**Tracked bomb disposal robot**

**Who and why**
- Police and army bomb squads must look at, grip and carry off suspect objects with nobody near.
- We build 30 a year.

**What it must do**
- Carry 15 kg at 2 m ahead of its tracks, on level ground.
- Grip objects up to 250 mm wide, from the floor up to 2.8 m.
- Climb stairs of 35 degrees; drive at 3 km/h or more on the flat.
- Work 2 hours on its own 24 V supply.
- Work by radio, or over a tether of at least 120 m where radio is banned.
- Show the operator the route, the arm and the grip.

**Size and mass**
- Pass a 900 mm clear doorway with everything fitted.
- No more than 1.6 m long, arm not counted.
- No more than 380 kg, for the van's ramp.

**Fits with**
- The squads' tools have an ISO 9409-1-50-4-M6 flange.

**Safety and surroundings**
- A bystander can stop every drive with a palm.
- Nothing may drop or roll away when power fails.
- Rain, mud, kerbs and hosing down after a job.
- The squad's own technician changes tracks and tools.

**Money**
- Parts and labour under 60,000 euros each.
- Tooling under 20,000 euros for the whole product.

**Maker**
- A special-vehicle builder with a general machine, sheet-metal and welding shop, printers and a paint booth. Outside firms supply castings, forgings, extrusions, moulded rubber and plastics, gears, coatings, cable sets and circuit boards.

---

**What the brief comes down to**

Three cases size the robot: 380 kg on a 35 degree stair, 15 kg at full reach, and a power cut in either. Axes: y forward from the rear wheels' axle, z up from the floor.

**1. Stairs: slide the hull, don't add flippers**

The centre of gravity must move forward for a climb. Flippers that lift half of 380 kg on 0.4 m arms need 1,860 N x 0.4 m = 750 N m, and two more drives in the mud. Instead the hull, with batteries and arm, slides 200 mm on two steel rails between the tracks. If that is 230 kg, it needs 230 x 9.81 x (0.57 + 0.2 x 0.82) = 1.7 kN on the stair. A self-locking 2.5 kN actuator under the floor does it, behind a ramped steel skid 88 mm above the ground. Acetal shoes run on the rails.

Six axles at 190 mm pitch put 950 mm of belt on the ground, so between landings it bridges at least two stair noses.

**2. Track drive: motors inside the track loops**

Since the hull slides, a motor in it would need a sliding shaft. Each 700 W motor lies along its track beam and drives a 15:1 worm, then a 2:1 chain.

- High range: 600 degrees a second on the cord's 99 mm radius is 1.04 m/s.
- Low range: 150 N m / 0.099 m = 1,515 N a track.
- At 380 kg on 35 degrees, each track must lift 1,070 N. If all the weight rests on the sliders under the beam at a friction of 0.25, they add 380 N. That makes 1,450 N.

The belt wraps the sprocket by only 58 degrees. A plain friction belt would need 2.3 kN of slack-side tension at a friction of 0.5, and the idler's buffer gives 1.6 kN. So 19 mm rubber lugs drop into sprocket pockets.

**3. Arm: lift frame and telescope, no turret**

A turret needs a slewing bearing under the whole arm and takes deck space. The tracks already turn the robot, and a pan joint in the head does the fine aiming.

A fixed boom of the same reach would stay 450 mm longer in every corridor, so the inner tube slides out by that much. With 15 kg at its end, the moment where the inner tube leaves its front guide is about 450 N m. On a 55/45 mm tube, with a section modulus of 9,000 mm3, that is 50 MPa, a fifth of 6061-T6's yield. Two bronze keys in side grooves stop it turning.

**4. Shoulder and elbow: one bought actuator, three times**

Boom level and drawn out, the elbow carries 15 kg at 2.30 m (338 N m), head and gripper of about 19 kg at 1.7 m (317), and the boom (50): about 705 N m. The actuator's 8 kN on the 121 mm lever there gives 970. Its shortest lever, 90 mm, gives 720 against about 680 with the boom tipped up 16 degrees, so the head must be weighed first.

The shoulder carries about 940 N m with the frame fully forward. Two actuators, held to 5 kN each, give 1,460 on their shortest lever of 146 mm. Rotary gearboxes of that torque would sit where the frame needs its pins. The actuators' shaft journals see 5 kN x 14 mm on 16 mm diameter, 174 MPa, or about 300 in their fillets, so the shafts are 42CrMo4, which bears 400.

**5. Head and gripper**

Tilt must hold about 14 kg m, or 137 N m. A 10 N m gear motor through a 40:1 worm at 45% gives 180, and the worm holds it. Pan uses the same box and motor, but with the boom upright and the loaded head panned square it must turn about 180 too, so it needs a stronger motor if it stalls in a test. Roll is a braked gear motor behind the ISO flange.

Each finger hangs on a lever and a stay, a parallelogram, so the pads stay parallel. A 115 mm lever swinging from -27 to 58 degrees moves each pad 150 mm. The pads press with about 510 N each; at a friction of 0.5 they hold 510 N against the load's 147.

**6. Hull: light and dry**

The tub's belly and sides are 5 mm 5052 sheet, which weighs as much as 1.7 mm steel and is about eight times as stiff in bending. Lids close on foam with metal stops, and their screws have bonded seals. Two hooded 45 mm vents let battery gas out.

**7. Power, stopping and leads**

- Two 12 V, 100 Ah lead-acid batteries sit low in the hull and help to balance the arm.
- Two stop buttons in series break the contactor's coil. One stands on a post, free for a palm.
- Every drive holds by brake, worm or screw when dead.
- Coiled leads take up the arm's travel; plugs at deck and head box let the arm come off.
- The fibre tether winds under a slip clutch and leaves over a pulley, high and clear of the tracks.
- Cameras sit on deck, boom and wrist, since the head hides the grip from the boom.

**8. Tooling money decides the processes**

At 30 a year, a die for one gearbox body would probably use up the tooling sum. Only the track gets a mould, because lugs, cleats and cord must be one piece. The other mechanical pieces are cut, bent, turned, milled or printed.

**Making**

- Hull: laser-cut and folded aluminium, TIG-welded. Its corners follow the belly's bend radii.
- Rail and lift frames: S355 box section, bar and plate, MIG-welded in jigs; pivot bores finished after welding.
- Gearboxes, worm boxes, track beams: milled 6061-T6, with bearing seats open to the tool.
- Wheels, hubs, shafts, pins: turned.
- Shoes, sliders, guides: machined acetal.
- Spool, aerial housing, end case cover: printed PA12.
- Bought: motors, reducer sets, actuators, bearings, chain, cameras, radio.

**Assembly**

1. Weld and paint the frames and hull.
2. Build each track frame on the bench: sliders, wheels, gearbox, chain case, sprocket, idler arm, track.
3. Bolt both to the rail frame by four M10 screws a side.
4. Fit the shift actuator and shoes; lower the hull with its batteries.
5. Fit the equipment tray, deck sockets and rear lid with drum and radio.
6. Pin on lift frame, actuators and cradle; clamp in the telescope.
7. Add head, gripper, head box, tether guide and aerial; close the front lid last.

Service: the strut nut winds back to slacken a track. The gripper comes off by four screws and one plug.

**Check against the brief**

- 15 kg at 2 m: the drives meet it, with 2.39 m from tracks to pad centre and the hull drawn back. Balance is to be tested; I estimate that it stands on 24 degrees drawn back, but only 10 with the hull near its front end. Beyond that it tips over with the object in its jaws. So the traction amplifier is bought with a tilt sensor, and the main board sets a limit by slope, reach and hull position, always counting 15 kg in the jaws or none, whichever tips it sooner, since on a climb a load held ahead keeps it from falling backward: it stops any move of arm, hull or tracks toward tipping. The limit's values must come from tipping tests before release. It costs reach on ramps and stairs, and the arm must be drawn in before the robot drives onto one.
- 250 mm grip: met, 300.
- Floor to 2.8 m: met; the pads reach the floor, and 3.3 m up.
- 35 degree stairs: to be tested, both pull and balance. At 380 kg the climb takes 1,450 of 1,515 N, which leaves 65 N for losses in belt and bearings. If they take more, the low range needs a lower gear; balance on the stair noses must be worked out too.
- 3 km/h: met, 3.7.
- 2 hours at 24 V: to be tested. The batteries hold 2.4 kWh, less at high current. Driving at rated load throughout takes 3.5, so the duty must be worked out, and the batteries sized to it.
- Radio or 120 m of tether: met, with both fitted and 150 m of fibre on the drum.
- Three views: met, one at a time through a switch.
- 900 mm door: met, 792 over the tether eyes and sprocket screws.
- 1.6 m length: met, 1.38 with the hull drawn right back, when the tether guide stands out behind the tracks.
- 380 kg: estimated at 312 to 341; to be weighed.
- Tool flange: met, with four M6 on 50 mm, once the gripper's adapter is unscrewed from it; for a tool with its own pin, the flange's dowel is drawn too.
- Palm stop: met by layout: the post's button is 0.55 m up, and its contactor feeds every drive.
- Holding without power: to be tested, on the stair and at full reach.
- Rain, mud, kerbs and hosing: to be tested. The idler's axle, 380 mm up, leads the belt onto kerbs. The vents are IP55, so no wading.
- Track and tool changes by the technician: to be tested.
- Cost and tooling: not costed. Parts, labour and the mould must be priced before release.

Weak spots that stay open: about three lugs share the sprocket's pull, and need stronger rubber if they tear in a pull test; the tether winds without a level wind, which must be added if turns jam; panning a loaded head may put 1.8 kN of drag on the telescope's 2.4 kN, which needs slicker guides if it stalls.

design.py (build123d, millimetres) builds the pieces and their assembly, and ends with product, the parts list, where each made piece names the folder of its shop programs. Part 1 of 6:

FILE: design.py
"""Tracked bomb disposal robot: two tracks, a sliding hull, a lift frame, a telescopic boom, a pan and tilt head and a gripper.

Forward is +y, and the axle of the rear road wheels is y = 0."""

import math
from functools import cache

from build123d import *


# ---- Tracks and wheels; pairs are (y, z)
TRACK_X, TRACK_W, FIRST_TOOTH = 296, 88, 8
BELT_T, CLEAT_H, CLEAT_FOOT, CLEAT_TOP, CLEATS = 8, 12, 36, 20, 38
TOOTH_H, TOOTH_FOOT, TOOTH_TOP = 6, 15, 5
DRIVE_LUG_H, DRIVE_LUG_FOOT, DRIVE_LUG_TOP, DRIVE_LUG_W, WHEEL_PATH_W = 19, 21, 10, 32, 16
CORD_DEPTH, CORD_T, CORD_W = 2, 1.5, 80  # so deep under the inner face, 90 lugs have the sprocket's pitch of 32.7
WHEEL_D, WHEEL_W, WHEEL_Z, WHEEL_PITCH, WHEEL_HUB = 130, 26, 91, 190, 17
WHEELS = [(k * WHEEL_PITCH, WHEEL_Z) for k in range(6)]
IDLER_D, IDLER = 100, (1100, 380)
SPROCKET_D, SPROCKET, SPROCKET_TEETH, SPROCKET_W, SPOKES = 194, (168, 320), 19, 89, 6
SPROCKET_GAP, SPROCKET_MOUTH, FLANGE_D, FLANGE_T, FLANGE_PCD = 19, 134, 196, 3, 144
BEAM_T, BEAM_END_R, BEAM_TOP = 36, 40, 172
SLIDER_L, SLIDER_T, SLIDER_SEAT, SLIDER_SCREWS = 186, 10, 4, (-50, 50)  # one between each two wheels, 2 over the lugs
SLIDERS = [y + WHEEL_PITCH / 2 for y, _ in WHEELS[:-1]]
AXLE_D, WHEEL_SEAT = 20, 47.08
SHELF_T, SHELF_Y, SHELF_SCREWS = 6, (12, 815), (45, 205, 530, 735)
SHELF_TOP = BEAM_TOP + SHELF_T

# ---- Track drive
WORM_CENTRES, WORM_D, WORM_WHEEL_D, WORM_SEAT, WORM_SHIM = 50, 22, 78, 28, 0.5  # one size in all four boxes; the worms' tips, 27.2 at the most, pass their bearings' bore
GEARBOX_Y, GEARBOX_TAIL, GEARBOX_TOP, GEARBOX_W, GEARBOX_BORE, GEARBOX_COVER_T = (270, 390), 222, 340, 76, 88, 8
SPROCKET_ROOM, COVER_BOSS, FILLER = FLANGE_D + 8, (46, 4), (342, 296)
PINION, PINION_HUB, SEAL_D = (328, 240), 21, 35
GEARBOX_SCREWS = [(280, 188), (380, 188), (360, 330), (305, 330)]
TAIL_SCREWS = [(279, 331), (277, 298), (263, 263), (233, 229), (231, 187), (255, 187)]
GEARBOX_FEET = [(x, y) for x in (-29, 29) for y in (300, 358)]
MOTOR_SCREWS = [(a, b) for a in (-30, 30) for b in (-38, 38)]
CHAIN_X, CHAIN_PITCH, CHAIN_LINKS, PINION_TEETH, CHAIN_WHEEL_TEETH = 227.5, 12.7, 48, 13, 26  # ISO 606 08B-1
CHAIN_CASE_X, CHAIN_CASE_W, CHAIN_FLOOR, CHAIN_WALL, CHAIN_COVER_T = 217, 33, 8, 8, 3
CHAIN_WHEEL_R, PINION_R = (CHAIN_PITCH / 2 / math.sin(math.pi / teeth) for teeth in (CHAIN_WHEEL_TEETH, PINION_TEETH))
CHAIN_LEAN = math.degrees(math.asin((CHAIN_WHEEL_R - PINION_R) / math.dist(SPROCKET, PINION)))
SLIPPER_PIVOT, SLIPPER_CROWN, SLIPPER_END, SLIPPER_BACK, SLIPPER_W, SLIPPER_ROOM = (36, -14.5), 92, 116, -21.5, 24.5, 10  # along the lower run and into the loop
HUB_X, HUB_PCD, HUB_SPIGOT, SPROCKET_SEAT = 244, 102, 80, (294, 324)
SPROCKET_SHAFT, PINION_TAIL = (CHAIN_X - HUB_X - 3, SPROCKET_SEAT[1] - HUB_X - 0.5), CHAIN_X - TRACK_X - 3
PINION_HEX, CHAIN_WHEEL_HEX, SPROCKET_HEX = 17, 27, 30  # across the flats, which bear 70, 65 and 35 MPa in low range
WHEEL_HEX, WHEEL_HEX_FROM, PINION_BODY = 22, -12, (25, 23.8)  # the worm wheel's flats bear 26 MPa in low range, and 78 on a jammed track
WORM_HEX, WORM_HEX_L, MOTOR_SLEEVE_D = 10, 24, 20  # the worm's flats bear 16 MPa in low range, and 48 on a jammed track

# ---- Idler arm and its strut
ARM_PIVOT, STRUT_EYE, CHEEK_T, FORK_PLAY = (855, 140), (880, 205), 6, 0.5
FORK_W = BEAM_T + 2 * (FORK_PLAY + CHEEK_T)
ARM_L = math.dist(ARM_PIVOT, IDLER)
ARM_ANGLE = math.degrees(math.atan2(IDLER[1] - ARM_PIVOT[1], IDLER[0] - ARM_PIVOT[0]))
CAN_D, CAN_BORE, CAN_FROM, CAN_L, CAN_FLOOR, BUFFER_L, STEM_W = 80, 66, 130, 100, 10, 46, 30
PISTON_FLOOR, PISTON_SKIRT = 10, 40
GUARD_SCREWS = [(880, 240), (904, 254)]
ANCHOR_Y, ANCHOR_FEET, STRUT_D, STRUT_Y = (400, 490), [(x, y) for x in (-29, 29) for y in (415, 470)], 36, (425, 765)
ANCHOR_PANEL, STRUT_PIN_Y, STRUT_PIN_D = 39, 440, 12
STRUT_ROOM, NUT_NOTCH = 38, (40, 58)  # the strut swings on its pin by 7 each way at the eye, and its nut dips into the shelf

# ---- Rails on which the hull shifts
RAIL_X, RAIL, RAIL_Y, STUBS, STUB_D = 228, 40, (-10, 1010), (95, 285, 475, 665), 25  # their front ends lie within the tracks, clear of a stair nose
STRIP_W, STRIP_T, STRIP_Y = 60, 8, (40, RAIL_Y[1])
STRIP_TOP = WHEEL_Z + RAIL / 2 + STRIP_T
CROSS_BARS, CROSS_BAR_W, CROSS_BAR_T = (355, 1000), 60, 16  # on top of the strips, clear of the shoes' travel
SKID_W, SKID_T, SKID_BEND_R, SKID_Z, SKID_Y, SKID_RAMP, SKID_TOP = 180, 3, 6, 88, (345, 975), 55, 138  # a ramped trough round the shift actuator and its cable
SHOE_X, SHOES, SHOE_H, SHOE_BOLTS = 174, (250, 860), 50, (-22, 22)
SHOE_SLEEVE, SHOE_FLANGE = (16, 38), (24, 3)
SHIFT_RANGE, SHIFT_Z, SHIFT_EYE, SHIFT_FOOT, DOUBLER_T = (-170, 30), 118, 370, 920, 6

# ---- Hull
HULL_W, HULL_T, HULL_BEND_R, FLOOR_Z, FLOOR_Y, SLOPE = 420, 5, 10, 145, (170, 950), 55
DECK_W, DECK_T, DECK_Z, DECK_Y, RIM = 480, 8, 400, (10, 1130), 30
GASKET_FREE, GASKET_T, GASKET_STOP_D = 3, 2, 10  # closed-cell foam, squeezed by a third onto its stops
LID_T, LID_LAP = 6, 22
LID_Z = DECK_Z + GASKET_T + LID_T
REAR_HATCH, FRONT_HATCH = (188, 68, 422), (150, 650, 990)  # half width, from y, to y
REAR_PLATE_W, REAR_PLATE_T, REAR_PLATE_UP, REAR_SCREW_PITCH, REAR_SCREW_ROWS = 396, 6, (12, 246), 70, (24, 234)
REAR_PLATE_SCREWS = [((k - 1.5) * REAR_SCREW_PITCH, up) for k in range(4) for up in REAR_SCREW_ROWS]
REAR_OPENING, REAR_SEAL_W = (90, 42, 216), 12  # within the screws, so the plate bows by less than 0.1 over the foam
LID_END_SCREW = 60, 13  # across, and out from the hatch, where a driver passes the drum
COAMING_T, EAR_W, EAR_TOP, CROSS_BEAM, BEAM_TIE = 10, 66, 596, 50, -62
MID_GLANDS = {"left lift": (-70, 596), "drum": (-30, 596), "radio": (10, 596), "right lift": (50, 596), "accessory": (130, 596)}
FRONT_GLANDS = {"elbow": (-95, 1036), "front camera": (-52, 1036), "head": (52, 1036), "boom camera": (-140, 1036), "telescope": (140, 1036)}
SHIFT_GLAND, CHARGE_GLAND, BULKHEAD, ISOLATOR = (62, 895), (160, 95), (640, 365), (-150, 594)
ISOLATOR_FLANGE, ISOLATOR_PCD = (80, 52), 64
PLUGGED = {"left lift": "M12 power 5", "right lift": "M12 power 5", "drum": "M12 power 4", "elbow": "M12 power 5", "telescope": "M12 power 5", "head": "M12 power 6", "boom camera": "M12 4"}
VENT_BORE, VENT_PCD, VENT_UP = 45, 80, 200  # 16 cm2 in and out, for the 13 that EN 62485 asks
RATING_PLATE, RATING_PLATE_UP, SMALL_RING_X = (90, 26, 1), 228, 122

# ---- Inside the hull
BATTERY, TERMINAL, BATTERY_PLAY, BATTERY_PAD = (330, 171, 215), (120, 62), 2, (28, 12, 300)  # bay and pad take blocks 2 over or under size
BATTERY_STOP, BATTERY_POST_D, BATTERY_BAR, BATTERY_CUSHION, STRAP_TIES = 20, 16, (30, 6, 370), (160, 16, 3), (-75, 35)
BATTERY_Y = [300 + k * (BATTERY[1] + BATTERY_PLAY) for k in range(2)]
BATTERY_BOLT_X, STRAP_H = (BATTERY[0] + BATTERY_POST_D) / 2 + BATTERY_PLAY, BATTERY[2] + BATTERY_PAD[1] * 2 / 3
TRAY_W, TRAY_T, TRAY_Y, TRAY_Z = 290, 4, (600, 930), 165
TRAY_MOUNTS = [(x, y) for x in (-132, 132) for y in (716, 915)]
MAIN_BOARD, MAIN_BOARD_Y, BOARD_T, STANDOFF_H = (250, 140), 802, 1.6, 8
MAIN_BOARD_HOLES = [(x, y) for x in (-120, 0, 120) for y in (-65, 65)] + [(x, 0) for x in (-120, -40, 40, 120)]
MAIN_CHANNELS = {"elbow": 8.3, "left lift": 7, "shift": 4, "drum": 2.5, "right lift": 7, "telescope": 8.3}  # with the steady amps at the rated load
MAIN_STUDS, MAIN_STUD_H = {"+24V": ("J1", -85, -36), "GND": ("J15", -108, -36)}, 9
MAIN_SOCKETS = {**{name: (f"J{k + 2}", 40 * k - 100, 57) for k, name in enumerate(MAIN_CHANNELS)}, "head": ("J8", 72, -28), "front camera": ("J9", -52, -48),
                "boom camera": ("J10", 80, -48), "radio": ("J11", 10, -48), "accessory": ("J12", 104, -48), "amplifier": ("J13", 42, -48)}
AMPLIFIER, CONTACTOR, FUSE_BLOCK = (70, 655), (-35, 655), (-105, 650)

# ---- Lift frame; along it from the shoulder is s, out of its front is n
SHOULDER, FRAME_L, FRAME_ANGLE, SHOULDER_RANGE = (1080, 490), 700, 34, (-3, 87)
LEG_X, LEG_W, LEG_H, LEG_SPLAY, PIVOT_BLOCK_L, KNUCKLE_W = 210, 30, 60, 32, 45, 74
UPPER_LEG_L = (LEG_X - KNUCKLE_W / 4) / math.sin(math.radians(LEG_SPLAY))
KNEE = FRAME_L - PIVOT_BLOCK_L - UPPER_LEG_L * math.cos(math.radians(LEG_SPLAY))
CROSS_TUBE, CROSS_TUBES = 50, (110, 305)
TUBE_CLIPS = {"telescope": (150, 1), "boom camera": (-150, -1), "head": (135, -1), "head coil": (75, 1)}  # x, and 1 in front or -1 behind
COIL_D, COIL_PITCH, COIL_TURNS, COIL_STEM, COIL_BEND, COIL_TAIL = 68, 25, 13, 80, 36, 10  # the frame's coils are drawn out taut between two clips
COIL_SPAN = COIL_STEM + 2 * COIL_BEND + COIL_PITCH * (COIL_TURNS - 0.5) + COIL_TAIL
HEAD_COIL_TURNS, HEAD_COIL_SAG = 17, 80  # 3.6 m of cable for 1.7 m at the most between its clips
CLIP_ARM_X, CLIP_ARM_W, CLIP_ARM_T = (45, 172), 20, 5
PIVOT_D, BUSH_SEAT, LUG_T, LUG_GAP = 25, 28, 12, 2
LIFT_X, LIFT_FOOT, LIFT_S, EYE_D, EYE_W = 268, (470, 500), 210, 16, 28
JOURNAL_R, SHAFT_BOSS_D, SHAFT_BOSS_X, BOSS_SCREW_X = 1.5, 38, (190, 250), 240
ACTUATOR_SHUT, ACTUATOR_STROKE, ACTUATOR_MOTOR = 440, 300, (170, 32, 75)
ELBOW_FOOT_N, ELBOW_PIN, ELBOW_RANGE = 60, (173, 28), (-5, 110)
REEL, REEL_D, REEL_W, REEL_X, REEL_SPRING = (500, -112), 156, 86, 94, 1.2

# ---- Boom; along it from the elbow is v, up from its axis is w
BOOM_PITCH, BOOM_RISE, BOOM_D, BOOM_BORE, BOOM_SEAT, BOOM_V = -7, 80, 70, 62, 62.6, (-113, 640)
INNER_D, INNER_BORE, INNER_V, STROKE = 55, 45, (-20, 887), 450
CLAMP_W, CLAMP_SCREW_X, SADDLE_H, CRADLE_W, CRADLE_CLAMPS, CAMERA_CLAMP = 40, 44, 46, KNUCKLE_W + 2 * LUG_GAP, (-70, 110), 465
CLAMP_EAR, KNOB_D, KNOB_NECK, KNOB_H = 26, 63, (14, 36), 28
CASE_H, CASE_CENTRES, CASE_PLATE_T, CASE_DEPTH, CAP_D, CAP_L = 118, 110, 20, 70, 95, 65
CASE_SCREWS = [(x, y) for x in (28, 110) for y in (-51, 51)]
GEAR_MODULE, GEAR_TEETH, IDLER_GEAR_TEETH, GEAR_FACE, GEAR_L, IDLER_GEAR_L, BACKLASH = 2, 30, 25, 15, 25, 24.7, 0.15
THRUST_PCD, THRUST_L, TELESCOPE_MOTOR_PCD, NUT_PCD, PILLAR_Y, PILLAR_L, CASE_GLAND = 48, 50, 62, 40, 44, 50, (62, 44)
COLLAR_D, COLLAR_V, GUIDE_FLANGE = 86, (600, 730), 5
WIPER, WIPER_FREE, WIPER_GRIP, WIPER_PLATE_T, WIPER_PCD = (65, 5.3), 6, 0.2, 2, 74
GROOVE_DEPTH, GROOVE_END, WEEP_V = 3, 745, -60  # the key grooves never leave the wiper's tongues
GUIDE_KEY_V, GUIDE_KEY, KEY_FLAT, KEY_SCREWS = 684, (72, 8), 40, [(v, w) for v in (-24, 24) for w in (-9, 9)]

# ---- Head; along the tool from the tilt axis is r
BOX_R, BOX_REAR, BOX_SIDE, BOX_HALF, BOX_LID_T, BOX_BORE, PAD_PITCH = 52, 62, 72, 33, 8, 86, 22
BOX_HUB, BOX_SEAL_T, PAD_DOWEL = 16.5, 4, 17
DOWEL_SLIP, DOWEL_POSITION = 8.02, 0.02  # the reamed holes that slip over a pair of pressed dowels, and the zone in which each hole lies
BOX_LID_SCREWS = [(-44, -52), (23, -54), (-47, -14), (-24, 41), (26, 40), (62, -42), (60, 34)]
HEAD_MOTOR_D, HEAD_MOTOR_L, HEAD_MOTOR_SCREW = 42, 160, 17.5
YOKE_R, YOKE_T, YOKE_GAP, SQUARE, BRIDGE, BRIDGE_W, WRIST_TIE = 50, 10, 68, 19, (82, 104), 62, 60
NOSE_L, NOSE_COLLAR, NOSE_SIDE_SCREWS, NOSE_UNDER_SCREWS, HEAD_BOX_SCREWS = 60, 8, (838, 856, 874), (849, 863), (835, 877)
PAN_V = INNER_V[1] + NOSE_COLLAR + BOX_REAR
TILT_V, TILT_W = PAN_V + BRIDGE[1] + BOX_REAR, PAD_PITCH
PAN_RANGE, TILT_RANGE = (-90, 90), (-95, 95)
HEAD_BOX, HEAD_BOX_V, HEAD_BOX_W, HEAD_BOX_WALL, HEAD_LID_T, HEAD_STOP_D = (104, 140, 60), 820, 25.5, 5, 4, 7
HEAD_BOARD, HEAD_BOARD_HOLES = (76, 106), [(x, y) for x in (-33, 33) for y in (-48, 48)]
HEAD_LID_SCREWS = [(x, y) for x in (-46, 46) for y in (-64, 64)]
HEAD_GLANDS = {"head": ((-4, -70), (0, -1)), "pan": ((52, -10), (1, 0)), "tilt": ((52, 25), (1, 0)), "roll": ((-52, -25), (-1, 0)), "jaws": ((-52, 3), (-1, 0)), "gripper camera": ((-52, 31), (-1, 0))}
HEAD_GLAND_UP = 47
HEAD_SOCKETS = {"head": ("J1", 26, -35), "pan": ("J2", 14, -10), "tilt": ("J3", 14, 25), "roll": ("J4", -14, -22), "jaws": ("J5", -14, 6), "gripper camera": ("J6", -14, 31)}
HEAD_BRIDGES = {"pan": (27, -20), "tilt": (27, 13), "roll": (-27, -34), "jaws": (-27, 6)}
HEAT_POST, HEAT_PAD_FREE, HEAT_PAD_T = 12, 1.5, 1.2  # under each bridge
ROLL_D, ROLL_BORE, ROLL_JOINT, ROLL_FACE, ROLL_SPIGOT, ROLL_MOTOR_PCD, ROLL_FLAT, ROLL_GLAND = 90, 80, 285, 310, 20, 71, 41, 134
TOOL_FACE, TOOL_PCD, TOOL_PILOT = 355, 50, 31.5  # ISO 9409-1-50-4-M6
GRIPPER_D, GRIPPER_BORE, BARREL_REAR, BARREL_SPIGOT, JAW_MOTOR_L, JAW_MOTOR_PCD, JAW_SOCKET_R = 70, 62, 357, 12, 114, 51, 410
PALM, PALM_RIM, PALM_TONGUE, PALM_T, JAW_PLATE_T, PALM_SCREWS = 500, 3, 14, 20.6, 6, [(-22, 510), (22, 510)]
LEVER_PIVOT, STAY_OFFSET, LEVER_L, LEVER_T, LEVER_SHUT, LEVER_PAD = (66, 570), (32, -9), 115, 20, -27, (20, 95)  # lever and stay make a parallelogram
CRANK_R, CRANK_ANGLE, CRANK_T, LINK_L, LINK_T, LINK_PIN_D = 33, 93, 10, 26, 5, 8
CROSSHEAD_PIN_X, CROSSHEAD_L, JAW_LEAD, JAW_STOP, JAW_STOP_SCREW_X = 32, 18, 3, (40, 14), 11
JAW_OPENING, FINGER_L, FINGER_FORK, FINGER_FACE, PAD_L, PAD_T = 300, 95, 12, -9.5, 82, 4  # the finger's sizes count from the lever's pin
JAW_W = PALM_T + 2 * JAW_PLATE_T
LEVER_OPEN = math.degrees(math.asin(math.sin(math.radians(LEVER_SHUT)) + JAW_OPENING / 2 / LEVER_L))
CAMERA_W, CAMERA_BACK, CAMERA_FRONT, CAMERA_RISE, CAMERA_FEET = 60, 40, 70, 48, (-10, 10)

# ---- Rear deck
DRUM, DRUM_D, DRUM_W, DRUM_END_T, DRUM_SHAFT_D, TIE_ROD_D, TIE_ROD_PCD = (160, 515), 200, 220, 6, 12, 10, 186
DRUM_FEET, DRUM_FOOT, SPOOL_PIN_X, DRUM_MOTOR_X, TETHER_X = (-97, 97), (36, 26, 29), -32, -168, 10
SPOOL_CORE, SPOOL_BAY, SPOOL_WALL, WINDING_D = 70, 56, 4, 140  # wound at random under the clutch's steady pull
FIBRE_R, FIBRE_X, EYE_THROAT, EYE_NECK = 30, 100, 10, (20, 7)  # the least bend, and where the inner end reaches the drum's axis
DRUM_MOTOR_SCREWS = [(a, b) for a in (-24, 24) for b in (-24, 24)]
HANDLE_D, HANDLE_TOP, HANDLE_R = 14, 160, 35
GUIDE_BLOCK, GUIDE_BLOCK_AT, GUIDE_ARM_Y, GUIDE_ARM_D, GUIDE_ARM = (90, 56, 48), (92, 32, 545), 42, 22, (85, 427)
GUIDE_POST, PULLEY_D, PULLEY_W, PULLEY_RISE, PULLEY_PLATE_T = (30, 20), 100, 15.6, 24, 12
GUIDE_DOWEL, GUIDE_STUB_D, FAIRLEAD_DROP, FAIRLEAD_T, PULLEY_LIP = -13, 18, 28, 6, 1.5
KEEPER_RISE, TETHER_R = PULLEY_RISE + PULLEY_D / 2 + 3.7, PULLEY_D / 2 - 6.8
MAST, MAST_D, MAST_SOCKET_H, AERIAL_D, AERIAL_H, AERIAL_TOP = (206, 22), 16, 130, 90, 105, 1010
RADIO, RADIO_AT, RADIO_STAND_H = (130, 100, 56), (20, 358), 95
RADIO_SCREWS, RADIO_STAND_FEET = [(x, y) for x in (-72, 72) for y in (-35, 35)], [(x, y) for x in (-104, 104) for y in (-35, 35)]
STOP_BUTTON, ACCESSORY_BOX, CHARGE_SOCKET = (158, 165), (168, 264), (-5, 28)
STOP_POST, STOP_POST_D, STOP_POST_BORE, STOP_POST_H = (-160, 345), 64, 54, 110  # a second stop button stands free for a palm, over coaming and track
FIBRE_OUTLET, FIBRE_TIE = 13, 84  # the rotary joint's lead leaves forward along the drum's end, away from the button under it

# ---- Stock and standard parts
ALLOY, SHEET_ALLOY, STEEL, SHAFT_STEEL, STAINLESS = "aluminium 6061-T6", "aluminium 5052-H32", "structural steel S355", "alloy steel 42CrMo4", "stainless steel 303"
BOX_WALL, THIN_WALL = 3, 2  # of box sections and of light tubes
PITCH = {3: 0.5, 4: 0.7, 5: 0.8, 6: 1, 8: 1.25, 10: 1.5, 12: 1.75, 16: 2}
TAP_DRILL = {3: 2.5, 4: 3.3, 5: 4.2, 6: 5, 8: 6.8, 10: 8.5, 12: 10.2, 16: 14}
CLEARANCE = {3: 3.4, 4: 4.5, 5: 5.5, 6: 6.6, 8: 9, 10: 11, 12: 13}
CAP_HEAD = {3: 5.5, 4: 7, 5: 8.5, 6: 10, 8: 13, 10: 16}
BUTTON_HEAD = {3: (5.7, 1.65), 4: (7.6, 2.2), 5: (9.5, 2.75), 6: (10.5, 3.3), 8: (14, 4.4), 10: (17.5, 5.5)}
BONDED_SEALS = {5: (5.7, 10, 1), 6: (6.7, 11, 1), 8: (8.7, 14, 1), 10: (10.7, 16, 1.5)}
SUNK_HEAD = 2.24  # ISO 10642, in diameters
BEARINGS = {"6204": (20, 47, 14), "6207": (35, 72, 17), "6901": (12, 24, 6), "7001": (12, 28, 8), "7002": (15, 32, 9), "NJ204": (20, 47, 14), "NJ1005": (25, 47, 12)}
KEYS = {4: (4, 2.5), 5: (5, 3), 8: (7, 4)}  # DIN 6885: by width, the height and the depth in the shaft
END_WASHER_D, END_WASHER_T, GLAND_H, PANEL_SOCKET_H = 44, 6, 21, 12
RUNNING = 0.05  # comes off a pin that turns in its bore
TIGHT = 0.02  # the interference of a press fit; a small bearing takes half of it, k6 and M7
HEX_PLAY, BOUGHT_HEX_PLAY = 0.03, 0.12  # come off a shaft's flats: in a hub that is broached here, and in a bought one
PIN_FLOAT = 0.6  # between a fork and the clip of its pin
SQUEEZED = 0.8  # what is left of a flat rubber seal's thickness

X, Y, Z = Vector(1, 0, 0), Vector(0, 1, 0), Vector(0, 0, 1)
ON_BASE = (Align.CENTER, Align.CENTER, Align.MIN)
CUT = Mode.SUBTRACT


# ================================================================ Sketches and features


def at(origin, z=Z, x=None):
    """The place whose origin, z axis and x axis are these."""
    z = Vector(z).normalized()
    return Location(Plane(Vector(origin), x_dir=x if x is not None else (Y if abs(z.X) > 0.99 else X - z * z.X), z_dir=z))


def bolt_circle(d, count, start=0, centre=(0, 0)):
    turns = [math.radians(start + k * 360 / count) for k in range(count)]
    return [(centre[0] + d / 2 * math.cos(a), centre[1] + d / 2 * math.sin(a)) for a in turns]


def square(half):
    return [(a, b) for a in (-half, half) for b in (-half, half)]


def outline(*corners):
    """A sketch through corners (x, y) or (x, y, radius)."""
    with BuildSketch(mode=Mode.PRIVATE) as shape:
        Polygon(*[corner[:2] for corner in corners], align=None)
        for x, y, *radius in corners:
            if radius:
                fillet(shape.vertices().sort_by_distance((x, y, 0))[0], radius[0])
    return shape.sketch


def panel(x0, x1, y0, y1, radius=0):
    return outline(*[(x, y, radius) if radius else (x, y) for x, y in ((x0, y0), (x1, y0), (x1, y1), (x0, y1))])


def half_section(*corners):
    """The sketch of a turned piece through corners (diameter, z) or (diameter, z, chamfer)."""
    points, drawn = [Vector(corner[0] / 2, corner[1]) for corner in corners], []
    for k, (point, corner) in enumerate(zip(points, corners)):
        neighbours = points[k - 1], points[(k + 1) % len(points)]
        drawn += [point + (other - point).normalized() * corner[2] for other in neighbours] if len(corner) > 2 else [point]
    return Plane.XZ * outline(*[(point.X, point.Y) for point in drawn])


def ring_section(bore, d, z0, z1, edge=0):
    return half_section(*[(size, z, edge) if edge and size else (size, z) for size, z in ((bore, z0), (d, z0), (d, z1), (bore, z1))])


def wrap(circles, grow=0):
    """The arcs and straights of a band round circles (x, y, radius), anticlockwise."""
    pairs = list(zip(circles, circles[1:] + circles[:1]))
    normals = [math.atan2(b[1] - a[1], b[0] - a[0]) - math.acos((a[2] - b[2]) / math.dist(a[:2], b[:2])) for a, b in pairs]
    rim = lambda c, turn: (c[0] + (c[2] + grow) * math.cos(turn), c[1] + (c[2] + grow) * math.sin(turn))
    edges = []
    for k, (a, b) in enumerate(pairs):
        first, last = normals[k - 1], normals[k]
        edges += [Edge.make_three_point_arc(rim(a, first), rim(a, first + (last - first) % math.tau / 2), rim(a, last)), Edge.make_line(rim(a, last), rim(b, last))]
    return edges


def band(circles, grow=0):
    return Face(Wire(wrap(circles, grow)))


def stations(circles, count, grow=0, start=0):
    """Evenly spaced places along a band: x along it, y inward."""
    edges, places = wrap(circles, grow), []
    step, run = sum(edge.length for edge in edges) / count, start
    for edge in edges:
        while run < edge.length - 1e-6:
            places.append(at(edge @ (run / edge.length), Z, edge % (run / edge.length)))
            run += step
        run -= edge.length
    return places


def slab(sketch, z0, z1, mode=Mode.ADD):
    extrude(Pos(0, 0, z0) * sketch, z1 - z0, dir=Z, mode=mode)


def boss(d, length, origin, way=Z, mode=Mode.ADD):
    with Locations(at(origin, way)):
        Cylinder(d / 2, length, align=ON_BASE, mode=mode)


def hexagon(across, z0, z1, mode=Mode.ADD):
    slab(outline(*bolt_circle(across / math.cos(math.pi / 6), 6)), z0, z1, mode)


def level(points, z):
    return [(x, y, z) for x, y in points]


def drill(d, depth, mouths, face=Z):
    """Holes into the face that looks this way."""
    with Locations(*[at(mouth, -Vector(face)) for mouth in mouths]):
        Cylinder(d / 2, depth, align=ON_BASE, mode=CUT)


def tap(d, depth, mouths, face=Z):
    """Blind threads of this depth; the tap drill goes two pitches further."""
    drill(d, depth, mouths, face)
    drill(TAP_DRILL[d], depth + 2 * PITCH[d], mouths, face)


def countersink(d, depth, mouths, face=Z):
    with Locations(*[at(mouth, face) for mouth in mouths]):
        CounterSinkHole(CLEARANCE[d] / 2, SUNK_HEAD * d / 2, depth, 90)


def radial(d, z, count, start=0):
    """Mouth and outward way of holes spaced round a barrel."""
    return [(Vector(x, y, z), Vector(x, y).normalized()) for x, y in bolt_circle(d, count, start)]


def seat_of(bearing):
    """The bore, to M7, and the depth that take its outer ring."""
    _, d, width = BEARINGS[bearing]
    return d - TIGHT / 2, width


def key_seat(shaft_d, width, length, z):
    """A DIN 6885 seat, P9, on the +x side of a shaft."""
    plane = Plane((shaft_d / 2 - KEYS[width][1], 0, z), x_dir=Z, z_dir=X)
    extrude(plane * slot(length, width), width, mode=CUT)


def keyway_top(bore, width):
    return bore / 2 + KEYS[width][0] - KEYS[width][1] + 0.3


def keyway(bore, width, z0, z1):
    slab(panel(0, keyway_top(bore, width), -width / 2, width / 2), z0, z1, CUT)


def hexagon_end(across, z0, z1, play=BOUGHT_HEX_PLAY):
    """Six flats on a shaft's end, which slide into a broached hub."""
    with BuildSketch(Plane.XY.offset(z0), mode=Mode.PRIVATE) as waste:
        Circle(across)
        RegularPolygon((across - play) / 2, 6, major_radius=False, mode=CUT)
    extrude(waste.sketch, z1 - z0, mode=CUT)


def slot(length, width):
    return band([(-(length - width) / 2, 0, width / 2), ((length - width) / 2, 0, width / 2)])


def flatted(d, flat):
    """A round with a flat this far out on +x."""
    with BuildSketch(mode=Mode.PRIVATE) as shape:
        Circle(d / 2)
        add(panel(flat, d, -d, d), mode=CUT)
    return shape.sketch


def folded(corners, thickness, radius):
    """The edge of a bent sheet: one face runs through the corners, and the metal lies to its left."""
    points = [Vector(*corner) for corner in corners]
    ways = [(b - a).normalized() for a, b in zip(points, points[1:])]
    near, far = [], []
    for point, before, after in zip(points, ways[:1] + ways, ways + ways[-1:]):
        other = point + Z.cross(before + after) * (thickness / (1 + before.dot(after)))
        turn = before.cross(after).Z
        radii = [[], []] if abs(turn) < 1e-6 else [[radius + thickness], [radius]][:: 1 if turn > 0 else -1]
        near.append((point.X, point.Y, *radii[0]))
        far.append((other.X, other.Y, *radii[1]))
    return outline(*near, *far[::-1])


def box_section(w, h, wall):
    with BuildSketch(mode=Mode.PRIVATE) as shape:
        RectangleRounded(w, h, 2 * wall)
        RectangleRounded(w - 2 * wall, h - 2 * wall, wall, mode=CUT)
    return shape.sketch


def mitre(z, angle, keep):
    """A saw cut through the axis at z that rises toward +x."""
    split(bisect_by=Plane((0, 0, z), z_dir=Z.rotate(Axis.Y, -angle)), keep=keep)


def gear_outline(teeth):
    """Involute teeth of 20 degrees, one of them on +x."""
    pitch = GEAR_MODULE * teeth / 2
    base, root, tip = pitch * math.cos(math.radians(20)), pitch - 1.25 * GEAR_MODULE, pitch + GEAR_MODULE
    involute = lambda r: math.tan(math.acos(min(base / r, 1))) - math.acos(min(base / r, 1))
    half = lambda r: math.degrees((math.pi * GEAR_MODULE / 2 - BACKLASH) / (2 * pitch) + involute(pitch) - involute(r))
    point = lambda r, k, side: Vector(r, 0).rotate(Axis.Z, k * 360 / teeth + side * half(r))
    with BuildSketch(mode=Mode.PRIVATE) as shape:
        with BuildLine():
            for k in range(teeth):
                for side in (-1, 1):
                    Line(point(root, k, side), point(base, k, side))
                    ThreePointArc(point(base, k, side), point(pitch, k, side), point(tip, k, side))
                ThreePointArc(point(tip, k, -1), point(tip, k, 0), point(tip, k, 1))
                ThreePointArc(point(root, k, 1), point(root, k + 0.5, 0), point(root, k + 1, -1))
        make_face()
    return shape.sketch


# ================================================================ Running gear

TRACK_WHEELS = [(*SPROCKET, SPROCKET_D / 2), (*WHEELS[0], WHEEL_D / 2 + TOOTH_H), (*WHEELS[-1], WHEEL_D / 2 + TOOTH_H), (*IDLER, IDLER_D / 2 + TOOTH_H)]


def make_track_cord():
    """One layer of steel cord, wound endless; it stretches by 0.1% under the low range's pull."""
    with BuildPart() as cord:  # its turns are drawn as one band
        with BuildSketch():
            add(band(TRACK_WHEELS, CORD_DEPTH + CORD_T / 2))
            add(band(TRACK_WHEELS, CORD_DEPTH - CORD_T / 2), mode=CUT)
        extrude(amount=CORD_W / 2, both=True)
    return cord.part


def make_track():
    """An endless rubber belt on its cord: cleats outside; inside, a smooth ridge for the wheels, lugs on it that drive and guide, and teeth along the edges."""
    cleat = outline((-CLEAT_FOOT / 2, 4), (-CLEAT_TOP / 2, -CLEAT_H), (CLEAT_TOP / 2, -CLEAT_H), (CLEAT_FOOT / 2, 4))
    tooth = outline((-TOOTH_FOOT / 2, -1), (TOOTH_FOOT / 2, -1), (TOOTH_TOP / 2, TOOTH_H), (-TOOTH_TOP / 2, TOOTH_H))
    drive_lug = outline((-DRIVE_LUG_FOOT / 2, -1), (DRIVE_LUG_FOOT / 2, -1), (DRIVE_LUG_TOP / 2, DRIVE_LUG_H, 4), (-DRIVE_LUG_TOP / 2, DRIVE_LUG_H, 4))
    pitch = math.pi * (SPROCKET_D + 2 * CORD_DEPTH) / SPROCKET_TEETH
    places = [place * Pos(0, CORD_DEPTH) for place in stations(TRACK_WHEELS, round(Wire(wrap(TRACK_WHEELS, CORD_DEPTH)).length / pitch), CORD_DEPTH, FIRST_TOOTH)]
    ridge = DRIVE_LUG_W / 2 + WHEEL_PATH_W
    with BuildPart() as track:
        with BuildSketch():
            add(band(TRACK_WHEELS, BELT_T))
            add(band(TRACK_WHEELS), mode=CUT)
            with Locations(*stations(TRACK_WHEELS, CLEATS, BELT_T, FIRST_TOOTH)):
                add(cleat)
        extrude(amount=TRACK_W / 2, both=True)
        with BuildSketch():
            add(band(TRACK_WHEELS, BELT_T / 2))
            add(band(TRACK_WHEELS, -TOOTH_H), mode=CUT)
        extrude(amount=ridge, both=True)
        with BuildSketch():
            with Locations(*places):
                add(drive_lug)
        extrude(amount=DRIVE_LUG_W / 2, both=True)
        with BuildSketch(Plane.XY.offset(ridge), Plane.XY.offset(-TRACK_W / 2)):
            with Locations(*places):
                add(tooth)
        extrude(amount=TRACK_W / 2 - ridge)
        add(make_track_cord(), mode=CUT)
        for side in (1, -1):  # left by the mould's pins, which centre the cord
            drill(3, (TRACK_W - CORD_W) / 2, [spot(place, 0, -CORD_DEPTH, side * TRACK_W / 2) for place in places[::9]], Z * side)
    return track.part


def wheel_bearing_seats(centres):
    """Two 6204 seats back to back, in a piece as thick as the beam; the bearings are bonded in."""
    _, d, width = BEARINGS["6204"]
    drill(d - 6, BEAM_T, level(centres, BEAM_T / 2))
    for side in (1, -1):
        drill(WHEEL_SEAT, width, level(centres, side * BEAM_T / 2), Z * side)


def make_track_beam():
    with BuildPart() as beam:
        corner = 12
        ends = [(*WHEELS[0], BEAM_END_R), (*WHEELS[-1], BEAM_END_R), (WHEELS[-1][0], BEAM_TOP - corner, corner), (4, BEAM_TOP - corner, corner)]
        slab(band(ends), -BEAM_T / 2, BEAM_T / 2)
        wheel_bearing_seats(WHEELS)
        drill(EYE_D, BEAM_T, [(*ARM_PIVOT, BEAM_T / 2)])
        drill(CLEARANCE[10], BEAM_T, [(y, WHEEL_Z, BEAM_T / 2) for y in STUBS])
        tap(8, 17, [(y, BEAM_TOP, 0) for y in SHELF_SCREWS], Y)
        tap(5, 14, [(y + dy, WHEEL_Z - BEAM_END_R, 0) for y in SLIDERS for dy in SLIDER_SCREWS], -Y)
    return beam.part


def make_track_slider():
    """Hangs under the beam from y = 0."""
    half, ramp = SLIDER_L / 2, (16, 5)
    with BuildPart() as slider:
        slab(outline((-half, 0), (-half, ramp[1] - SLIDER_T), (ramp[0] - half, -SLIDER_T, 30), (half - ramp[0], -SLIDER_T, 30), (half, ramp[1] - SLIDER_T), (half, 0)), -BEAM_T / 2, BEAM_T / 2)
        mouths = [(x, -SLIDER_T, 0) for x in SLIDER_SCREWS]
        drill(CLEARANCE[5], SLIDER_T, mouths, -Y)
        drill(11, SLIDER_T - SLIDER_SEAT, mouths, -Y)
    return slider.part


def make_road_wheel(d=WHEEL_D):
    rim, dish, cap_room, hub_d, hub_gap = 7, 3, 34, 28, 2
    with BuildPart() as wheel:
        revolve(half_section((AXLE_D, 0, 0.5), (hub_d, 0), (hub_d, hub_gap), (d, hub_gap, 2), (d, WHEEL_W, 2), (d - 2 * rim, WHEEL_W),
                             (d - 2 * rim - 2 * dish, WHEEL_W - dish), (cap_room, WHEEL_W - dish, 1), (cap_room, WHEEL_HUB), (AXLE_D, WHEEL_HUB)))
    return wheel.part


def make_idler_wheel():
    return make_road_wheel(IDLER_D)


def make_wheel_axle():
    """It turns with its wheels: the end screws clamp wheels, inner rings and spacer into one."""
    end = BEAM_T / 2 + WHEEL_HUB - 0.5
    with BuildPart() as axle:
        revolve(ring_section(0, AXLE_D + TIGHT / 2, -end, end, 1))
        for side in (1, -1):
            tap(10, 17, [(0, 0, side * end)], Z * side)
    return axle.part


def make_sleeve(bore, d, length, edge=0.3):
    with BuildPart() as sleeve:
        revolve(ring_section(bore, d, 0, length, edge))
    return sleeve.part


def make_axle_spacer():
    return make_sleeve(AXLE_D + 0.2, 26, BEAM_T - 2 * BEARINGS["6204"][2])


def make_beam_shelf():
    (rear, front), half, (notch_w, notch_l) = SHELF_Y, TRACK_W / 2, NUT_NOTCH
    edge = [(half, rear, 5), (half, front, 5), (notch_w / 2, front, 5), (notch_w / 2, front - notch_l, 5)]
    with BuildPart() as shelf:
        slab(outline(*edge, *[(-x, y, radius) for x, y, radius in edge[::-1]]), 0, SHELF_T)
        drill(CLEARANCE[8], SHELF_T, level(GEARBOX_FEET + ANCHOR_FEET, SHELF_T))
        countersink(8, SHELF_T, [(0, y, SHELF_T) for y in SHELF_SCREWS])
    return shelf.part


def sprocket_blank():
    half = SPROCKET_W / 2
    inner, outer = (x - TRACK_X for x in SPROCKET_SEAT)
    with BuildPart() as blank:
        revolve(half_section((SPROCKET_HEX - 0.5, inner, 0.5), (SPROCKET_MOUTH, inner), (SPROCKET_MOUTH, -half, 1), (SPROCKET_D, -half), (SPROCKET_D, half), (SPROCKET_MOUTH, half),
                             (SPROCKET_MOUTH, outer), (SPROCKET_HEX - 0.5, outer)))
        groove = DRIVE_LUG_W / 2 + WHEEL_PATH_W + 1  # for the track's ridge
        revolve(ring_section(SPROCKET_D - 2 * TOOTH_H, SPROCKET_D, -groove, groove), mode=CUT)
    return blank.part


def make_sprocket():
    hub_d, web_face, half = 56, 12, SPROCKET_W / 2
    window = outline((32, -11, 6), (56, -25, 6), (63, 0, 30), (56, 25, 6), (32, 11, 6))
    with BuildPart() as sprocket:
        add(sprocket_blank())
        revolve(ring_section(hub_d, SPROCKET_MOUTH, web_face, half), mode=CUT)
        with BuildSketch():
            with PolarLocations(0, SPOKES):
                add(window)
            with PolarLocations(SPROCKET_D / 2, SPROCKET_TEETH):
                add(slot(2 * (DRIVE_LUG_H + 1), SPROCKET_GAP))
        extrude(amount=half, both=True, mode=CUT)
        hexagon(SPROCKET_HEX, -half, half, CUT)
        tap(5, 11, level(bolt_circle(FLANGE_PCD, SPOKES, 30), half))
    return sprocket.part


def make_sprocket_flange():
    with BuildPart() as flange:
        revolve(ring_section(SPROCKET_MOUTH, FLANGE_D, 0, FLANGE_T))
        drill(CLEARANCE[5], FLANGE_T, level(bolt_circle(FLANGE_PCD, SPOKES, 30), FLANGE_T))
    return flange.part


def sprocket_shaft_blank():
    collar, seat, (tail, end) = 40, SPROCKET_SEAT[0] - HUB_X, SPROCKET_SHAFT
    with BuildPart() as blank:
        revolve(half_section((0, tail), (30.5, tail, 1), (30.5, 0), (35 + TIGHT, 0, 0.5), (35 + TIGHT, collar), (42, collar), (42, seat, 1), (34, seat), (34, end, 1), (0, end)))
        tap(8, 16, [(0, 0, end)])
        tap(8, 16, [(0, 0, tail)], -Z)
    return blank.part


def make_sprocket_shaft():
    """z = 0 is the inner face of the bearing hub."""
    with BuildPart() as shaft:
        add(sprocket_shaft_blank())
        hexagon_end(CHAIN_WHEEL_HEX, SPROCKET_SHAFT[0], 0)
        hexagon_end(SPROCKET_HEX, SPROCKET_SEAT[0] - HUB_X, SPROCKET_SHAFT[1], HEX_PLAY)
    return shaft.part


def make_sprocket_hub():
    seat, width = seat_of("6207")
    spigot, flange, flange_d, barrel_d, length, land = 6, 14, 116, 88, 49, 6
    with BuildPart() as hub:
        revolve(half_section((seat, 0, 0.5), (HUB_SPIGOT - RUNNING, 0, 0.5), (HUB_SPIGOT - RUNNING, spigot), (flange_d, spigot), (flange_d, flange, 0.5), (barrel_d, flange),
                             (barrel_d, length, 1), (seat, length, 0.5), (seat, width + land), (round(seat) - 8, width + land), (round(seat) - 8, width), (seat, width)))
        drill(CLEARANCE[6], flange - spigot, level(bolt_circle(HUB_PCD, 6), flange))
    return hub.part


def make_end_washer():
    with BuildPart() as washer:
        revolve(half_section((0, 0), (END_WASHER_D, 0, 0.3), (END_WASHER_D, END_WASHER_T, 2), (0, END_WASHER_T)))
        countersink(8, END_WASHER_T, [(0, 0, END_WASHER_T)])
    return washer.part


LOWER_RUN = at(SPROCKET, Z, (Vector(*PINION) - Vector(*SPROCKET)).rotate(Axis.Z, CHAIN_LEAN)) * Pos(0, -CHAIN_WHEEL_R)
CHAIN_ROOM = [(*SPROCKET, 61), *[(*tuple((LOWER_RUN * Pos(x, SLIPPER_PIVOT[1])).position)[:2], SLIPPER_ROOM) for x in (SLIPPER_PIVOT[0], SLIPPER_END - 6)], (*PINION, 42)]
CHAIN_COVER_SCREWS = [tuple(place.position)[:2] for place in stations(CHAIN_ROOM, 6, CHAIN_WALL / 2)]
ADJUSTER_SEAT = LOWER_RUN * at((SLIPPER_CROWN, SLIPPER_PIVOT[1] - SLIPPER_ROOM - CHAIN_WALL), -Y)


def make_right_chain_case():
    """Open toward the hull at z = 0; its floor runs on as the flange that bolts to the gearbox."""
    floor = CHAIN_CASE_W - CHAIN_FLOOR
    with BuildPart() as case:
        with BuildSketch(Plane.XY.offset(floor)) as flange:
            add(band(CHAIN_ROOM, CHAIN_WALL))
            add(panel(*GEARBOX_Y, SHELF_TOP, GEARBOX_TOP, 10))
            fillet([v for v in flange.vertices() if abs(v.X - GEARBOX_Y[0]) < 0.01 and SHELF_TOP + 11 < v.Y < PINION[1]], 9)
            add(outline((SPROCKET[0], GEARBOX_TOP), SPROCKET, PINION, (PINION[0], GEARBOX_TOP)))
            fillet([v for v in flange.vertices() if abs(v.Y - GEARBOX_TOP) < 0.01 and SPROCKET[0] < v.X < GEARBOX_Y[0]], 20)
        extrude(amount=CHAIN_FLOOR)
        slab(band(CHAIN_ROOM, CHAIN_WALL), 0, floor)
        slab(band(CHAIN_ROOM), 0, floor, CUT)
        drill(HUB_SPIGOT, CHAIN_FLOOR, [(*SPROCKET, CHAIN_CASE_W)])
        drill(COVER_BOSS[0], CHAIN_FLOOR, [(*PINION, CHAIN_CASE_W)])  # on the cover's boss, it sets the chain's centres
        drill(6, CHAIN_FLOOR, [spot(LOWER_RUN, *SLIPPER_PIVOT, CHAIN_CASE_W)])
        drill(8, CHAIN_WALL, [ADJUSTER_SEAT.position + Z * (floor / 2)], heading(ADJUSTER_SEAT))
        drill(6, CHAIN_FLOOR, level(bolt_circle(HUB_PCD, 6, 0, SPROCKET), CHAIN_CASE_W))
        drill(CLEARANCE[8], CHAIN_FLOOR, level(GEARBOX_SCREWS, CHAIN_CASE_W))
        tap(4, 9, level(CHAIN_COVER_SCREWS, 0), -Z)
    return case.part


def other_hand(part, plane=Plane.XY):
    with BuildPart() as mirrored:
        mirror(part, plane)
    return mirrored.part


def make_left_chain_case():
    return other_hand(make_right_chain_case())


def make_chain_cover():
    with BuildPart() as cover:
        slab(band(CHAIN_ROOM, CHAIN_WALL + 1), 0, CHAIN_COVER_T)
        drill(CLEARANCE[4], CHAIN_COVER_T, level(CHAIN_COVER_SCREWS, CHAIN_COVER_T))
    return cover.part


def make_chain_slipper():
    """A screw in the case's wall swings it into the lower run, which takes up 1% of wear."""
    x, y = SLIPPER_PIVOT
    with BuildPart() as slipper:
        slab(outline((x - 7, SLIPPER_BACK, 6), (SLIPPER_END, SLIPPER_BACK, 3), (SLIPPER_END, y, 3), (SLIPPER_CROWN, -5.4, 60), (x - 7, y + 7, 6)), -SLIPPER_W / 2, SLIPPER_W / 2)
        drill(6.1, SLIPPER_W, [(x, y, SLIPPER_W / 2)])
    return slipper.part


def worm_room(bore):
    """The room for a worm wheel at the origin and its worm, which lies along y on the +x side."""
    with BuildSketch(mode=Mode.PRIVATE) as room:
        Circle(bore / 2)
        add(panel(0, WORM_CENTRES + 16, -26, 26, 9))
    return room.sketch


def worm_bore(mouth, face):
    """For the worm's two angular-contact bearings, face to face; its floor clears the inner ring."""
    seat, width = seat_of("7001")
    drill(seat, BOX_REAR + WORM_SEAT + width, [mouth], face)
    drill(22, BOX_REAR + WORM_SEAT + width + 1, [mouth], face)


def make_gearbox_body():
    half, front, worm_z = GEARBOX_W / 2, GEARBOX_Y[1], PINION[1] + WORM_CENTRES
    with BuildPart() as body:
        slab(panel(GEARBOX_TAIL, front, SHELF_TOP, GEARBOX_TOP), -half, half)
        drill(SPROCKET_ROOM, GEARBOX_W, [(*SPROCKET, half)])
        slab(Pos(*PINION) * Rot(0, 0, 90) * worm_room(GEARBOX_BORE), -half, half, CUT)
        worm_bore((front, worm_z, 0), X)
        for side in (1, -1):
            tap(8, 17, level(GEARBOX_SCREWS, side * half), Z * side)
            tap(4, 10, level(TAIL_SCREWS, side * half), Z * side)
        tap(8, 17, [(y, SHELF_TOP, x) for x, y in GEARBOX_FEET], -Y)
        tap(6, 12, [(front, worm_z + up, across) for across, up in MOTOR_SCREWS], X)
    return body.part


def make_right_gearbox_cover():
    """Its spigot, below z = 0, holds a bearing of the worm wheel's shaft; its tail follows the sprocket."""
    (seat, width), (boss_d, boss_h) = seat_of("6204"), COVER_BOSS
    face, peak = GEARBOX_COVER_T, 356
    with BuildPart() as cover:
        slab(outline((GEARBOX_TAIL, SHELF_TOP, 4), (GEARBOX_Y[1], SHELF_TOP, 4), (GEARBOX_Y[1], GEARBOX_TOP, 6), (290, peak, 20), (GEARBOX_TAIL, peak)), 0, face)
        drill(SPROCKET_ROOM, face, [(*SPROCKET, face)])
        boss(GEARBOX_BORE - RUNNING, width, (*PINION, 0), -Z)
        boss(boss_d - RUNNING, boss_h, (*PINION, face))
        drill(seat, width, [(*PINION, -width)], -Z)
        drill(SEAL_D, face + boss_h, [(*PINION, face + boss_h)])
        drill(16, face, [(*FILLER, face)])  # M16 x 1.5
        drill(CLEARANCE[8], face, level(GEARBOX_SCREWS, face))
        countersink(4, face, level(TAIL_SCREWS, face))
    return cover.part


def make_left_gearbox_cover():
    return other_hand(make_right_gearbox_cover())

PINION_SHOULDER = CHAIN_X - TRACK_X + PINION_HUB


def pinion_shaft_blank():
    journal, (body, half) = 20 + TIGHT / 2, PINION_BODY
    with BuildPart() as blank:
        revolve(half_section((0, PINION_TAIL), (19, PINION_TAIL, 0.5), (19, PINION_SHOULDER), (journal, PINION_SHOULDER + 0.5), (journal, -half), (body, -half), (body, half, 0.5), (journal, half),
                             (journal, GEARBOX_W / 2, 1), (0, GEARBOX_W / 2)))
        tap(6, 12, [(0, 0, PINION_TAIL)], -Z)
    return blank.part


def make_pinion_shaft():
    """z = 0 is the middle of the gearbox; the chain pinion sits on its -z end."""
    with BuildPart() as shaft:
        add(pinion_shaft_blank())
        hexagon_end(PINION_HEX, PINION_TAIL, PINION_SHOULDER)
        hexagon_end(WHEEL_HEX, WHEEL_HEX_FROM, PINION_BODY[1])
    return shaft.part


def on_arm(along, across):
    """(y, z) of a point of the idler arm."""
    return tuple(Vector(*ARM_PIVOT) + Vector(along, across).rotate(Axis.Z, ARM_ANGLE))[:2]


def make_idler_cheek():
    with BuildPart() as cheek:
        slab(outline((*on_arm(-24, -24), 22), on_arm(CAN_FROM, -24), (*on_arm(CAN_FROM, 64), 10), (*on_arm(66, 68), 20), (*on_arm(-24, 18), 22)), -CHEEK_T / 2, CHEEK_T / 2)
        drill(EYE_D, CHEEK_T, level([ARM_PIVOT, STRUT_EYE], CHEEK_T / 2))
        drill(5, CHEEK_T, level(GUARD_SCREWS, CHEEK_T / 2))
    return cheek.part


def make_spring_can():
    with BuildPart() as can:
        revolve(half_section((0, 0), (CAN_D, 0, 2), (CAN_D, CAN_L, 0.5), (CAN_BORE, CAN_L, 0.5), (CAN_BORE, CAN_FLOOR), (0, CAN_FLOOR)))
        drill(20, CAN_FLOOR, [(0, 0, CAN_FLOOR)])  # drain
        for mouth, face in radial(CAN_D, CAN_L - 10, 4):
            drill(CLEARANCE[6], 8, [mouth], face)
    return can.part


def can_cap_blank():
    with BuildPart() as blank:
        revolve(half_section((STEM_W - 1, -20), (CAN_BORE - 0.1, -20, 1), (CAN_BORE - 0.1, 0), (CAN_D + 4, 0, 0.5), (CAN_D + 4, 12, 3), (STEM_W - 1, 12)))
    return blank.part


def make_can_cap():
    with BuildPart() as cap:
        add(can_cap_blank())
        Box(STEM_W + FORK_PLAY, BEAM_T + FORK_PLAY, CAN_L, mode=CUT)
        for mouth, face in radial(CAN_BORE, -10, 4):
            tap(6, 11, [mouth], face)
            drill(TAP_DRILL[6], CAN_BORE / 2, [mouth], face)  # open to the stem's window
    return cap.part


def make_idler_piston(drilled=True):
    """With the cap it guides the stem over 90 mm; its skirt centres the buffer, and ends the stroke at 12."""
    d, room = CAN_BORE - 0.3, 58
    with BuildPart() as piston:
        revolve(half_section((0, 0), (room, 0), (room, -PISTON_SKIRT, 0.5), (d, -PISTON_SKIRT, 1), (d, PISTON_FLOOR, 1), (0, PISTON_FLOOR)))
        if drilled:
            drill(CLEARANCE[8], PISTON_FLOOR, [(0, 0, PISTON_FLOOR)])
    return piston.part


STEM_L = ARM_L - CAN_FROM - CAN_FLOOR - BUFFER_L - END_WASHER_T - PISTON_FLOOR


def make_idler_stem():
    with BuildPart() as stem:
        with BuildSketch() as shape:
            Circle(32)
            add(panel(-STEM_L, 0, -STEM_W / 2, STEM_W / 2))
            fillet([v for v in shape.vertices() if -STEM_L + 1 < v.X < 0], 15)
        extrude(amount=BEAM_T / 2, both=True)
        wheel_bearing_seats([(0, 0)])
        tap(8, 16, [(-STEM_L, 0, 0)], -X)
    return stem.part


def make_idler_guard():
    centre, radius = (985, 215), 190
    with BuildPart() as guard:
        with BuildSketch() as shape:
            add(outline((780, 226), (888, 226), on_arm(CAN_FROM - 4, 34), on_arm(255, 42), (1008, 420), (780, 420)))
            with Locations(centre):
                Circle(radius, mode=Mode.INTERSECT)
        extrude(amount=3)
        drill(CLEARANCE[5], 3, level(GUARD_SCREWS, 3))
    return guard.part


def make_strut_anchor():
    """z runs forward from its rear face, y up from the shelf."""
    length = ANCHOR_Y[1] - ANCHOR_Y[0]
    with BuildPart() as anchor:
        slab(outline((-42, 0), (42, 0), (42, 56, 6), (-42, 56, 6)), 0, length)
        drill(STRUT_ROOM, ANCHOR_Y[1] - STRUT_Y[0] + 1, [(0, STRUT_EYE[1] - SHELF_TOP, length)])
        tap(8, 17, [(x, 0, y - ANCHOR_Y[0]) for x, y in ANCHOR_FEET], -Y)
        for side in (1, -1):  # a sunk panel on each flank
            extrude(Plane.ZY.offset(-side * ANCHOR_PANEL) * panel(8, 66, 8, 46, 7), 3, dir=X * side, mode=CUT)
        drill(STRUT_PIN_D, 2 * ANCHOR_PANEL, [(ANCHOR_PANEL, STRUT_EYE[1] - SHELF_TOP, STRUT_PIN_Y - ANCHOR_Y[0])], X)
    return anchor.part


def make_strut_tube():
    with BuildPart() as tube:
        with BuildSketch():
            Circle(STRUT_D / 2)
            Circle(STRUT_D / 2 - BOX_WALL, mode=CUT)
        extrude(amount=STRUT_Y[1] - STRUT_Y[0])
        drill(STRUT_PIN_D, STRUT_D, [(STRUT_D / 2, 0, STRUT_PIN_Y - STRUT_Y[0])], X)
    return tube.part


def make_strut_nut():
    """Turned with a tommy bar, it pushes the eye bolt out of the strut: 12 takes up 20 of track, and wound back by 22 it gives 45 of slack."""
    with BuildPart() as nut:
        revolve(half_section((18, -15), (STRUT_D - 6.4, -15, 1), (STRUT_D - 6.4, 0), (44, 0, 1), (44, 42, 2), (34, 42), (34, 55, 1), (16, 55), (16, 25), (18, 25)))
        for mouth, face in radial(44, 14, 4):
            drill(8.2, 8, [mouth], face)
    return nut.part


def make_clevis_pin(d=EYE_D, grip=FORK_W, groove=(12, 1.35)):
    """Headed, with a groove for a DIN 6799 clip."""
    shank, start = d - RUNNING, -grip - PIN_FLOAT
    with BuildPart() as pin:
        revolve(half_section((0, 4), (d + 6, 4, 1), (d + 6, 0), (shank, 0), (shank, start), (groove[0], start), (groove[0], start - groove[1]),
                             (shank, start - groove[1]), (shank, start - 5, 1), (0, start - 5)))
    return pin.part


def make_strut_pin():
    return make_clevis_pin(STRUT_PIN_D, 2 * ANCHOR_PANEL, (8, 1.05))


# ================================================================ Rails and hull


def make_rail():
    with BuildPart() as rail:
        slab(box_section(RAIL, RAIL, BOX_WALL), *RAIL_Y)
        drill(STUB_D, RAIL, [(RAIL / 2, 0, y) for y in STUBS], X)
    return rail.part


def make_bar(w, h, length):
    with BuildPart() as bar:
        Box(w, h, length)
    return bar.part


def make_rail_strip():
    return make_bar(STRIP_W, STRIP_T, STRIP_Y[1] - STRIP_Y[0])


def make_rail_stub():
    length = TRACK_X - BEAM_T / 2 - RAIL_X + RAIL / 2
    with BuildPart() as stub:
        revolve(half_section((0, 0), (STUB_D - 0.1, 0, 1), (STUB_D - 0.1, RAIL), (40, RAIL, 1), (40, length, 1), (0, length)))
        tap(10, 18, [(0, 0, length)])
    return stub.part


def make_cross_bar():
    with BuildPart() as bar:
        Box(CROSS_BAR_W, CROSS_BAR_T, 2 * RAIL_X + RAIL / 2)
        drill(CLEARANCE[10], CROSS_BAR_T, [(SHIFT_EYE - CROSS_BARS[0], CROSS_BAR_T / 2, 0)], Y)
    return bar.part


SKID_LIP = STRIP_TOP - 2 * SKID_T
SKID = [(SKID_Y[0] - SKID_RAMP, SKID_LIP), (SKID_Y[0], SKID_Z), (SKID_Y[1], SKID_Z), (SKID_Y[1] + SKID_RAMP, SKID_LIP)]
SKID_DRAIN_D, SKID_DRAINS = 20, [(x, y) for x in (-60, 60) for y in (SKID_Y[0] + 35, sum(SKID_Y) / 2, SKID_Y[1] - 35)]
SKID_TOOLING_HOLES = [(x, y) for x in (-30, 30) for y in (SKID_Y[0] + 20, SKID_Y[1] - 20)]  # it is screwed down by these while its lips are dressed


def make_skid_plate():
    with BuildPart() as skid:
        extrude(Plane.YZ * folded(SKID, SKID_T, SKID_BEND_R), SKID_W / 2 - SKID_T, both=True)
        drill(SKID_DRAIN_D, SKID_T, level(SKID_DRAINS, SKID_Z + SKID_T))
        drill(CLEARANCE[5], SKID_T, level(SKID_TOOLING_HOLES, SKID_Z + SKID_T))
    return skid.part


def make_skid_side():
    """Welded under both cross bars, it rises between them toward the hull's floor."""
    rear, front, corner = CROSS_BARS[0] + CROSS_BAR_W / 2 + 1, CROSS_BARS[1] - CROSS_BAR_W / 2 - 1, SKID_BEND_R + SKID_T
    with BuildPart() as side:
        slab(outline(SKID[0], (*SKID[1], corner), (*SKID[2], corner), SKID[3], (SKID[3][0], STRIP_TOP), (front, STRIP_TOP), (front, SKID_TOP, 3), (rear, SKID_TOP, 3), (rear, STRIP_TOP),
                     (SKID[0][0], STRIP_TOP)), -SKID_T / 2, SKID_T / 2)
    return side.part


def make_slide_shoe():
    """Hangs under the floor from z = 0; the rail's strip runs in its groove."""
    strip_top, strip_edge, play = STRIP_TOP - FLOOR_Z, RAIL_X + RAIL / 2 - STRIP_W - SHOE_X, 0.6
    with BuildPart() as shoe:
        slab(panel(-18, 31, -40, 40), -SHOE_H, 0)
        slab(panel(strip_edge - play, 40, -50, 50), strip_top - STRIP_T - play, strip_top + RUNNING, CUT)
        drill(SHOE_SLEEVE[0], SHOE_H, [(0, y, 0) for y in SHOE_BOLTS])
        drill(SHOE_FLANGE[0] + 1, SHOE_H - SHOE_SLEEVE[1], [(0, y, -SHOE_H) for y in SHOE_BOLTS], -Z)
    return shoe.part


def make_shoe_sleeve():
    """The bolt's 10 kN goes through it to the floor, at 80 MPa; the acetal only hangs on its flange, at 3 MPa when the arm lifts the hull's tail."""
    (d, length), (flange_d, flange_t) = SHOE_SLEEVE, SHOE_FLANGE
    with BuildPart() as sleeve:
        revolve(half_section((8.5, 0), (d - 0.15, 0, 0.3), (d - 0.15, length), (flange_d, length), (flange_d, length + flange_t, 0.5), (8.5, length + flange_t)))
    return sleeve.part


REAR_SLOPE_L, FRONT_SLOPE_L = ((top - FLOOR_Z - HULL_T * math.cos(math.radians(SLOPE))) / math.sin(math.radians(SLOPE)) for top in (DECK_Z - DECK_T - RIM, DECK_Z - DECK_T))
